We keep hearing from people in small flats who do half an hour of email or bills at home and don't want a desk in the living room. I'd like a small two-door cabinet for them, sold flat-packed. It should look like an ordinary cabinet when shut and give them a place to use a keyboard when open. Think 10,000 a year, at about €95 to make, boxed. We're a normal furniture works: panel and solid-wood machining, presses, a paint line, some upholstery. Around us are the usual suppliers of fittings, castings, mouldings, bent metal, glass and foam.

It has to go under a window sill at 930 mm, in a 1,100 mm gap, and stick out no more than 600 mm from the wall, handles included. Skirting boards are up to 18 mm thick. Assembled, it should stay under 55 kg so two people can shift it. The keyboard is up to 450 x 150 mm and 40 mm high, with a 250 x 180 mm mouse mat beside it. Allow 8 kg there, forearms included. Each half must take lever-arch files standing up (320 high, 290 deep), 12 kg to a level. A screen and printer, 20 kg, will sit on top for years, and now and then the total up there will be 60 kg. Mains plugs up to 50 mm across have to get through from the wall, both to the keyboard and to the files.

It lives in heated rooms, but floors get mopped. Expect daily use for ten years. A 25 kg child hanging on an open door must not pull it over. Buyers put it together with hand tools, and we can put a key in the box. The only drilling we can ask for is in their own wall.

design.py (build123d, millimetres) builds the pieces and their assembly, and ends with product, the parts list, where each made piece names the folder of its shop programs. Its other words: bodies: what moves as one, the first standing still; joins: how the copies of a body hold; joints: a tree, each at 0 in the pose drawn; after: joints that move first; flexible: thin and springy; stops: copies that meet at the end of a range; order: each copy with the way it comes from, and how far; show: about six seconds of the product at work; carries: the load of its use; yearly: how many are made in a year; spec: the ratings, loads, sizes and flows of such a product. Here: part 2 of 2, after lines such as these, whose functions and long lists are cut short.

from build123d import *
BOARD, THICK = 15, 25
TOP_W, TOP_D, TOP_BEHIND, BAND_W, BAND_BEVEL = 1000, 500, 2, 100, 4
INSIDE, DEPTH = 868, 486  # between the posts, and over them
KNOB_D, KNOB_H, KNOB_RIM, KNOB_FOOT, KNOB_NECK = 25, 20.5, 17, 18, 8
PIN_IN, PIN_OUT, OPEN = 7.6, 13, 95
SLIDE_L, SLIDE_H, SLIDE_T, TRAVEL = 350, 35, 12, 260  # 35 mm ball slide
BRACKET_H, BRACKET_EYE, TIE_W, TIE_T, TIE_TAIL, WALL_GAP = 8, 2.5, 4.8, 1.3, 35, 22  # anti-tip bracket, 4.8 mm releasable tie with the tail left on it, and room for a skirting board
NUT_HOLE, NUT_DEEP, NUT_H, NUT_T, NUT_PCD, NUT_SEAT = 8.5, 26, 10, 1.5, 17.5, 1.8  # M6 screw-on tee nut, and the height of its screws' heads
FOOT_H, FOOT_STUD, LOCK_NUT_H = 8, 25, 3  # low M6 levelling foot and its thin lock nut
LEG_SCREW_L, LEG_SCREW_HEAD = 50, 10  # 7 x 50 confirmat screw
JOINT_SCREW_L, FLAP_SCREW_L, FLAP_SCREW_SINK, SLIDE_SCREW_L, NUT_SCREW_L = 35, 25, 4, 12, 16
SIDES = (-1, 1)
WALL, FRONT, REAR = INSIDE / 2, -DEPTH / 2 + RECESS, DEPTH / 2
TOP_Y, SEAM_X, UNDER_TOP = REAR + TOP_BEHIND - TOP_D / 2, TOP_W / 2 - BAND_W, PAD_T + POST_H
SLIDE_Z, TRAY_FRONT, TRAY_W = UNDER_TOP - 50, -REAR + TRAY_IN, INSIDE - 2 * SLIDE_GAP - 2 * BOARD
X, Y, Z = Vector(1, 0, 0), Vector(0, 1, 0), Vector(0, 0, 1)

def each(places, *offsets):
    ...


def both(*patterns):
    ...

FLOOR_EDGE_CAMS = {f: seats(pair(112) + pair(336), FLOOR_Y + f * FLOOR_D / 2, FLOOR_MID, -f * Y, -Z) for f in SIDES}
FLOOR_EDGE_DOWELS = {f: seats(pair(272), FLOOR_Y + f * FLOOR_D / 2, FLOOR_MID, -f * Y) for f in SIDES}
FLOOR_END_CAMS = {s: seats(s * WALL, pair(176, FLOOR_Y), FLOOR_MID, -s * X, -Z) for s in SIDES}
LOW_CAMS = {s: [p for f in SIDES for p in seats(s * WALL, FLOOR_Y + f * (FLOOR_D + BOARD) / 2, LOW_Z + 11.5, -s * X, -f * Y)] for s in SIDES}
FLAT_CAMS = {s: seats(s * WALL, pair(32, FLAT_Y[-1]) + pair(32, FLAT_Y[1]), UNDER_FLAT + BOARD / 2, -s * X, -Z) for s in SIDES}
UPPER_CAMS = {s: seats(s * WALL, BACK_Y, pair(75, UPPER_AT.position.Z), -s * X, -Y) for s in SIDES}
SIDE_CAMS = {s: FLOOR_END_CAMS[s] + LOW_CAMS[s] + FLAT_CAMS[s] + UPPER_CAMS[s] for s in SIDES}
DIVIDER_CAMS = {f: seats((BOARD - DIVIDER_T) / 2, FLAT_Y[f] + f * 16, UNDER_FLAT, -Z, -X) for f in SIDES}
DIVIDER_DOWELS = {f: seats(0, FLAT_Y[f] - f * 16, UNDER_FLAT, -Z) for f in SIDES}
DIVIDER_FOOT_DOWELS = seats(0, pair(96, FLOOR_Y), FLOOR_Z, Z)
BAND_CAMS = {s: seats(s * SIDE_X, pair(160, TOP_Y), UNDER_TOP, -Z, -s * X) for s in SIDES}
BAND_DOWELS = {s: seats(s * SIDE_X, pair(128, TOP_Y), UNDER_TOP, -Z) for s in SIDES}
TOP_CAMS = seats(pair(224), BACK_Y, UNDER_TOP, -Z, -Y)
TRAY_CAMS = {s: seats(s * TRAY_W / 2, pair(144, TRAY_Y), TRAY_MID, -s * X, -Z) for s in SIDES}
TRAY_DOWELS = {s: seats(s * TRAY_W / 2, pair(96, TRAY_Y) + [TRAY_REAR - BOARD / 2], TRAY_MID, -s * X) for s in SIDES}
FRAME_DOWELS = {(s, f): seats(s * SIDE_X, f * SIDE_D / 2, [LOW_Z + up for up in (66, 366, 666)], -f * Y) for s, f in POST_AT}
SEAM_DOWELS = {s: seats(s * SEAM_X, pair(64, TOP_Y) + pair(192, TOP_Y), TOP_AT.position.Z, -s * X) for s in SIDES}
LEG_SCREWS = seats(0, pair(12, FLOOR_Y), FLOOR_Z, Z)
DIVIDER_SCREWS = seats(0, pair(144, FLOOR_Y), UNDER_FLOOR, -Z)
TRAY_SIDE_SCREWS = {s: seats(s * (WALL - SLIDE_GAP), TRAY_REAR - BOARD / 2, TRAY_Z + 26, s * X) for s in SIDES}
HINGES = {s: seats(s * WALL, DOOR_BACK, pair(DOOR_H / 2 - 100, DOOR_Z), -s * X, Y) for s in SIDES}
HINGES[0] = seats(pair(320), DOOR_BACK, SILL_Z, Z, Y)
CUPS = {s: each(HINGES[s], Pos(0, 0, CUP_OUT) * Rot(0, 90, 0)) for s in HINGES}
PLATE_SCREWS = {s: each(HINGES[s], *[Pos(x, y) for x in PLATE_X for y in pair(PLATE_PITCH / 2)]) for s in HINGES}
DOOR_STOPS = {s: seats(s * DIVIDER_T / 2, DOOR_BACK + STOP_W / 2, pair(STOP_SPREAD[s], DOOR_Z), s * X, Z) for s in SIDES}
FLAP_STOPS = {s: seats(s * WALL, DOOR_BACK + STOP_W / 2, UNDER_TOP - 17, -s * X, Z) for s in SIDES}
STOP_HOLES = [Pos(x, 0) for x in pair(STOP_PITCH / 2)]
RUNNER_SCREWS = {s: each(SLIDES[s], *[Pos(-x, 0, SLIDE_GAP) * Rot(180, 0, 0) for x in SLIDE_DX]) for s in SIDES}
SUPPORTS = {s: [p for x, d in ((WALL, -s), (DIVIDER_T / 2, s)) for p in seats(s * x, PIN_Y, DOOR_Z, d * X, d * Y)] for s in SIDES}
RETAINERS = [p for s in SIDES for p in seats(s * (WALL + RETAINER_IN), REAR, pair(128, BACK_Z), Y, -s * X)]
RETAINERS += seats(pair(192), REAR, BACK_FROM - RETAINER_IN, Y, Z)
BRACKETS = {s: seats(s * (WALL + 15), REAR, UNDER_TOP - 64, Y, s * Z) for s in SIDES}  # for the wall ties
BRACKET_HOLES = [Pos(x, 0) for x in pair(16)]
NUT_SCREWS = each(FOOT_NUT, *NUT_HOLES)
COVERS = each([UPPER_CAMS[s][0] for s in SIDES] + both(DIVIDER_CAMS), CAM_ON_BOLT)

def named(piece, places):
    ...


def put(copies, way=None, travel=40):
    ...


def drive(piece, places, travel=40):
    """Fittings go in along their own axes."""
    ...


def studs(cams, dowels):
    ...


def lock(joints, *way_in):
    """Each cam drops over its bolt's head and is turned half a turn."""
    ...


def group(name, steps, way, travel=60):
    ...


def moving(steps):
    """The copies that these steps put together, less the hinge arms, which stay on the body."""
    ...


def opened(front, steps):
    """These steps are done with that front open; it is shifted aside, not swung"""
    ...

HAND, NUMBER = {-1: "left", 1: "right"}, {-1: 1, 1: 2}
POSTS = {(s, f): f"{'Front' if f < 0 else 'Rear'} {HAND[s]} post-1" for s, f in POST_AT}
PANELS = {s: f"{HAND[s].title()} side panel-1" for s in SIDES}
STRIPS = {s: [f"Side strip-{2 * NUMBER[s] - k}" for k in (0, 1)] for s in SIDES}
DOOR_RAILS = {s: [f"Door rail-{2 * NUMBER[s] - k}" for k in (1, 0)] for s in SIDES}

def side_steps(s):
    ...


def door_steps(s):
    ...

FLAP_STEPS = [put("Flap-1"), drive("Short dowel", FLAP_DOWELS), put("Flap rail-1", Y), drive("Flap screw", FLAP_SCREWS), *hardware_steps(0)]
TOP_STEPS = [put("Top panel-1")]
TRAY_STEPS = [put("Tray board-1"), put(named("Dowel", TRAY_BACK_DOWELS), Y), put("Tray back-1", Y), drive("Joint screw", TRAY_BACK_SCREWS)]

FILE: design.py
for s in SIDES:
    TOP_STEPS += [put(named("Top dowel", SEAM_DOWELS[s]), s * X), put(f"Top band-{NUMBER[s]}", s * X)]
    TRAY_STEPS += group(f"{HAND[s]} tray side", [put(f"{HAND[s].title()} tray side-1"), put([f"Tray rail-{NUMBER[s]}", f"Slide catch-{NUMBER[s]}"], s * X),
                                                drive("Slide screw", RUNNER_SCREWS[s]), *studs(TRAY_CAMS[s], TRAY_DOWELS[s])], s * X)
    TRAY_STEPS += lock(TRAY_CAMS[s]) + [drive("Joint screw", TRAY_SIDE_SCREWS[s])]

ORDER = [put("Floor-1")]

for f, rail in zip(SIDES, ("Lower front rail", "Lower back rail")):
    ORDER += group(rail.lower(), [put(rail + "-1"), *studs(FLOOR_EDGE_CAMS[f], FLOOR_EDGE_DOWELS[f])], f * Y) + lock(FLOOR_EDGE_CAMS[f])
ORDER += group("leg", [put("Centre leg-1"), put("Foot nut-1", -Z), drive("Nut screw", NUT_SCREWS),
                       *group("foot", [put(["Foot stud-1", "Foot base-1"]), put("Lock nut-1", Z)], -Z)], -Z)
ORDER += [drive("Leg screw", LEG_SCREWS, 60), drive("Dowel", DIVIDER_FOOT_DOWELS), put("Divider-1", Z), drive("Joint screw", DIVIDER_SCREWS)]
for f, rail in zip(SIDES, ("Front flat rail", "Rear flat rail")):
    ORDER += group(rail.lower(), [put(rail + "-1"), *studs(DIVIDER_CAMS[f], DIVIDER_DOWELS[f])], Z) + lock(DIVIDER_CAMS[f])

ORDER += group("left side", side_steps(-1), -X) + lock(FLOOR_END_CAMS[-1] + LOW_CAMS[-1] + FLAT_CAMS[-1])

ORDER += [put("Upper back rail-1", X), *lock(UPPER_CAMS[-1]), put("Back-1", X, INSIDE + 20)]
ORDER += group("right side", side_steps(1), X) + lock(SIDE_CAMS[1]) + [put([f"Pad-{k}" for k in range(1, 5)], -Z)]
for stops in [*DOOR_STOPS.values(), *FLAP_STOPS.values()]:
    ORDER += [drive("Stop", stops), drive("Stop screw", each(stops, *STOP_HOLES))]
ORDER += [drive("Cam cover", COVERS[:2]), drive("Cam cover", COVERS[2:])]
ORDER += group("flap", FLAP_STEPS, Z, 120) + opened(0, [drive("Fitting screw", PLATE_SCREWS[0], 140)])
ORDER += group("top", TOP_STEPS + studs(both(BAND_CAMS) + TOP_CAMS, both(BAND_DOWELS)), Z)
ORDER += opened(0, lock(both(BAND_CAMS) + TOP_CAMS, -DEPTH * Y) + group("tray", TRAY_STEPS, -Y, DEPTH))
for s in SIDES:
    ORDER += [drive("Shelf support", SUPPORTS[s][:2]), drive("Shelf support", SUPPORTS[s][2:]), {"put": [f"Shelf-{NUMBER[s]}"], "path": [[0, 0, 10], [0, -DEPTH, 0]]}]
ORDER += [drive("Retainer", RETAINERS), drive("Retainer screw", RETAINERS)]
ORDER += [put(["Bracket-1", "Bracket-2"], Y), drive("Fitting screw", each(both(BRACKETS), *BRACKET_HOLES))]
ORDER += [put(["Bracket-3", "Bracket-4"], Y), {"put": ["Wall tie-1", "Wall tie-2"], "in_place": "threaded"}]  # tied before the doors can tip it
for s in SIDES:
    ORDER += group(f"{HAND[s]} door", door_steps(s), -Y, 100)
    ORDER += opened(s, [{"put": named("Fitting screw", PLATE_SCREWS[s]), "path": [-s * 60 * X, -DEPTH * Y]}])


def hinge_pair(front):
    return [named("Hinge arm", HINGES[front])[0], named("Hinge cup", CUPS[front])[0]]


def swing(name, front):
    # The hinge's own spring draws a front shut over its last degrees; further out a door swings free, and the flap is lowered by hand onto the hinges' stops
    pin = HINGES[front][0] * Pos(-PIN_IN, 0, PIN_OUT)
    return {"name": name, "type": "hinge", "on": "body", "moves": name, "at": list(pin.position), "axis": list(-pin.y_axis.direction), "range": [0, OPEN], "holds_by": "hand"}


FRONTS = {"left door": -1, "right door": 1, "flap": 0}
JOINS = [[f"Pad-{k + 1}", post, "glue"] for k, post in enumerate(POSTS.values())]  # pads and covers are self-adhesive
JOINS += [[cover, board, "glue"] for cover, board in zip(named("Cam cover", COVERS), 2 * ["Upper back rail-1"] + 2 * ["Divider-1"])]
JOINS += [[dowel, board, "glue"] for (s, f), post in POSTS.items() for dowel in named("Dowel", FRAME_DOWELS[s, f]) for board in (post, PANELS[s])]
for s, n in NUMBER.items():
    JOINS += [[PANELS[s], other, "glue"] for other in STRIPS[s] + [POSTS[s, -1], POSTS[s, 1]]] + [["Top panel-1", f"Top band-{n}", "glue"]]
    JOINS += [[dowel, board, "glue"] for dowel in named("Top dowel", SEAM_DOWELS[s]) for board in ("Top panel-1", f"Top band-{n}")]
    JOINS += [[f"{stile} stile-{n}", other, "glue"] for stile in ("Hinge", "Knob") for other in DOOR_RAILS[s] + [f"Door panel-{n}"]]
    JOINS += [[rail, f"Door panel-{n}", "glue"] for rail in DOOR_RAILS[s]]
    JOINS += [[f"Shelf-{n}", support, "rests"] for support in named("Shelf support", SUPPORTS[s])]  # a shelf keeps its supports in their holes
    JOINS += [[f"Wall tie-{n}", f"Bracket-{k}", "tie"] for k in (n, n + 2)]


def made(material, finish, *names):
    return {name: {"folder": name.lower().replace(" ", "_"), "material": material, "finish": finish} for name in names}


def bought(name, material, finish, grams, *threads):
    threads = [{"male": male, "d": d, "pitch": pitch, "from": [0, 0, start], "to": [0, 0, end]} for male, d, pitch, start, end in threads]
    return {"bought": name, "material": material, "finish": finish, "grams": grams, **({"threads": threads} if threads else {})}


HINGE = "concealed cup hinge 26 mm, inset, self-closing, 95 deg, with four-screw plate"
SLIDE = "telescopic ball slide 35 x 350 x 12 with sprung fixing tongues and release lever, for a gap of 12 to 13, opens 260, 20 kg"
FOOT = "low levelling foot M6 x 25, base 25 x 8, 50 kg"

product = {
    "name": "Hideaway cabinet with two doors, flap and keyboard tray",
    "yearly": 10000,
    "pieces": {
        **made("MDF", "white paint", "Top panel", "Top band", "Left side panel", "Right side panel", "Side strip", "Floor", "Lower front rail",
               "Lower back rail", "Upper back rail", "Back", "Divider", "Front flat rail", "Rear flat rail", "Shelf", "Hinge stile", "Knob stile",
               "Door rail", "Door panel", "Flap", "Flap rail", "Tray board", "Tray back", "Left tray side", "Right tray side"),
        **made("pine", "white paint", "Front left post", "Front right post", "Rear left post", "Rear right post", "Centre leg"),
        **made("zinc", "nickel", "Knob"),
        **made("ABS", "white plastic", "Stop"),
        **made("felt", "dark grey felt", "Pad"),
        "Cam bolt": bought("cam connector bolt 24, wood thread, 5 mm hole, for 15 mm cam", "zinc steel", "zinc steel", 6.5, (True, 6.2, -2.2, 0, -11)),
        "Cam": bought("cabinet cam fitting 15 x 11.5, board 15, for bolt 24 or 34, zinc", "zinc", "zinc", 7),
        "Cam cover": bought("self-adhesive cam cover 20 mm", "PVC", "white plastic", 0.2),
        "Dowel": bought("wood dowel 6 x 30, beech, fluted", "beech", "beech", 0.6),
        "Short dowel": bought("wood dowel 6 x 20, beech, fluted", "beech", "beech", 0.4),
        "Top dowel": bought("wood dowel 8 x 40, beech, fluted", "beech", "beech", 1.3),
        "Hinge arm": bought(HINGE, "mild steel", "nickel-plated steel", 40),
        "Hinge cup": bought(HINGE, "mild steel", "nickel-plated steel", 13),
        "Cabinet rail": bought(SLIDE, "zinc steel", "zinc steel", 150),
        "Tray rail": bought(SLIDE, "zinc steel", "zinc steel", 112),
        "Slide catch": {**bought(SLIDE, "acetal (POM)", "black plastic", 1), "flexible": True},
        "Shelf support": bought("shelf support with plate and peg, 5 mm pin, 12 x 14, 20 kg", "zamak", "nickel", 6),
        "Retainer": bought("back panel retainer, screw-on offset clip, 26 x 14", "PP", "white plastic", 1.5),
        "Bracket": bought("furniture anti-tip bracket for a cable tie, 48 x 16", "PA6", "white plastic", 3),
        "Wall tie": {**bought("releasable cable tie 4.8 x 200, ratchet head with release tab, nylon, 220 N", "PA6", "white plastic", 1.3), "flexible": True},
        "Foot nut": bought("screw-on tee nut M6 x 10, flange 25, steel", "mild steel", "zinc steel", 6.7, (False, 6, 1, NUT_T - NUT_H, NUT_T)),
        "Foot stud": bought(FOOT, "zinc steel", "zinc steel", 6.3, (True, 6, 1, 0, FOOT_STUD)),
        "Foot base": bought(FOOT, "PA6", "black plastic", 2.1),
        "Lock nut": {"bought": "ISO4035 M6"},
        "Nut screw": {"bought": "WOOD 3x16"},
        "Leg screw": bought("confirmat connector screw 7 x 50, flat head 10, hexagon socket 4", "zinc steel", "zinc steel", 9, (True, 7, -3, -8, -LEG_SCREW_L)),
        "Slide screw": bought("wafer-head wood screw 4 x 12, head 8 x 1.8", "zinc steel", "zinc steel", 1.3, (True, 4, -1.8, 0, -SLIDE_SCREW_L)),
        "Joint screw": {"bought": "WOOD 4x35"},
        "Flap screw": {"bought": "WOOD 4x25"},
        "Fitting screw": {"bought": "WOOD 4x14"},
        "Stop screw": {"bought": "WOOD 3x12"},
        "Retainer screw": {"bought": "WOOD 3x14"},
        "Knob screw": {"bought": "ISO7045 M4x18"},
    },
    "bodies": {"body": ["Floor-1"], "left door": moving(door_steps(-1)), "right door": moving(door_steps(1)), "flap": moving(FLAP_STEPS),
               "tray": moving(TRAY_STEPS)},
    "joins": JOINS,
    # What is set once is no joint: shelves (three heights), hinges (2 each way) and foot (4.5 in, 11 out, then locked)
    # The tray's range ends at its catches; with both pressed it comes right out
    "joints": [*[swing(name, front) for name, front in FRONTS.items()],
               {"name": "tray", "type": "slide", "on": "body", "moves": "tray", "at": [0, TRAY_FRONT, SLIDE_Z], "axis": [0, -1, 0], "range": [0, TRAVEL], "after": {"flap": OPEN}}],
    "stops": [{"joint": "left door", "at": 0, "between": ["Knob stile-1", "Stop-1"]},
              {"joint": "right door", "at": 0, "between": ["Knob stile-2", "Stop-3"]},
              {"joint": "flap", "at": 0, "between": ["Flap-1", "Stop-5"]},
              *[{"joint": name, "at": OPEN, "between": hinge_pair(front)} for name, front in FRONTS.items()],
              {"joint": "tray", "at": 0, "between": ["Tray rail-1", "Cabinet rail-1"]},
              {"joint": "tray", "at": TRAVEL, "between": ["Slide catch-1", "Cabinet rail-1"]}],
    "order": ORDER,
    "show": [{"move": {"left door": OPEN, "right door": OPEN}, "seconds": 1.2}, {"move": {"flap": OPEN}, "seconds": 0.8},
             {"move": {"tray": TRAVEL}, "seconds": 1.2}, {"move": {"tray": 0}, "seconds": 1.2},
             {"move": {"flap": 0}, "seconds": 0.8}, {"move": {"left door": 0, "right door": 0}, "seconds": 1}],
    "carries": [{"on": ["Top panel-1"], "newtons": 736}, {"on": ["Shelf-1"], "newtons": 150}, {"on": ["Shelf-2"], "newtons": 150}, {"on": ["Tray board-1"], "newtons": 100}],
    "spec": {"size": [TOP_W, REAR + WALL_GAP - FRONT + KNOB_H, UNDER_TOP + THICK]},  # over knobs, brackets and pads
}
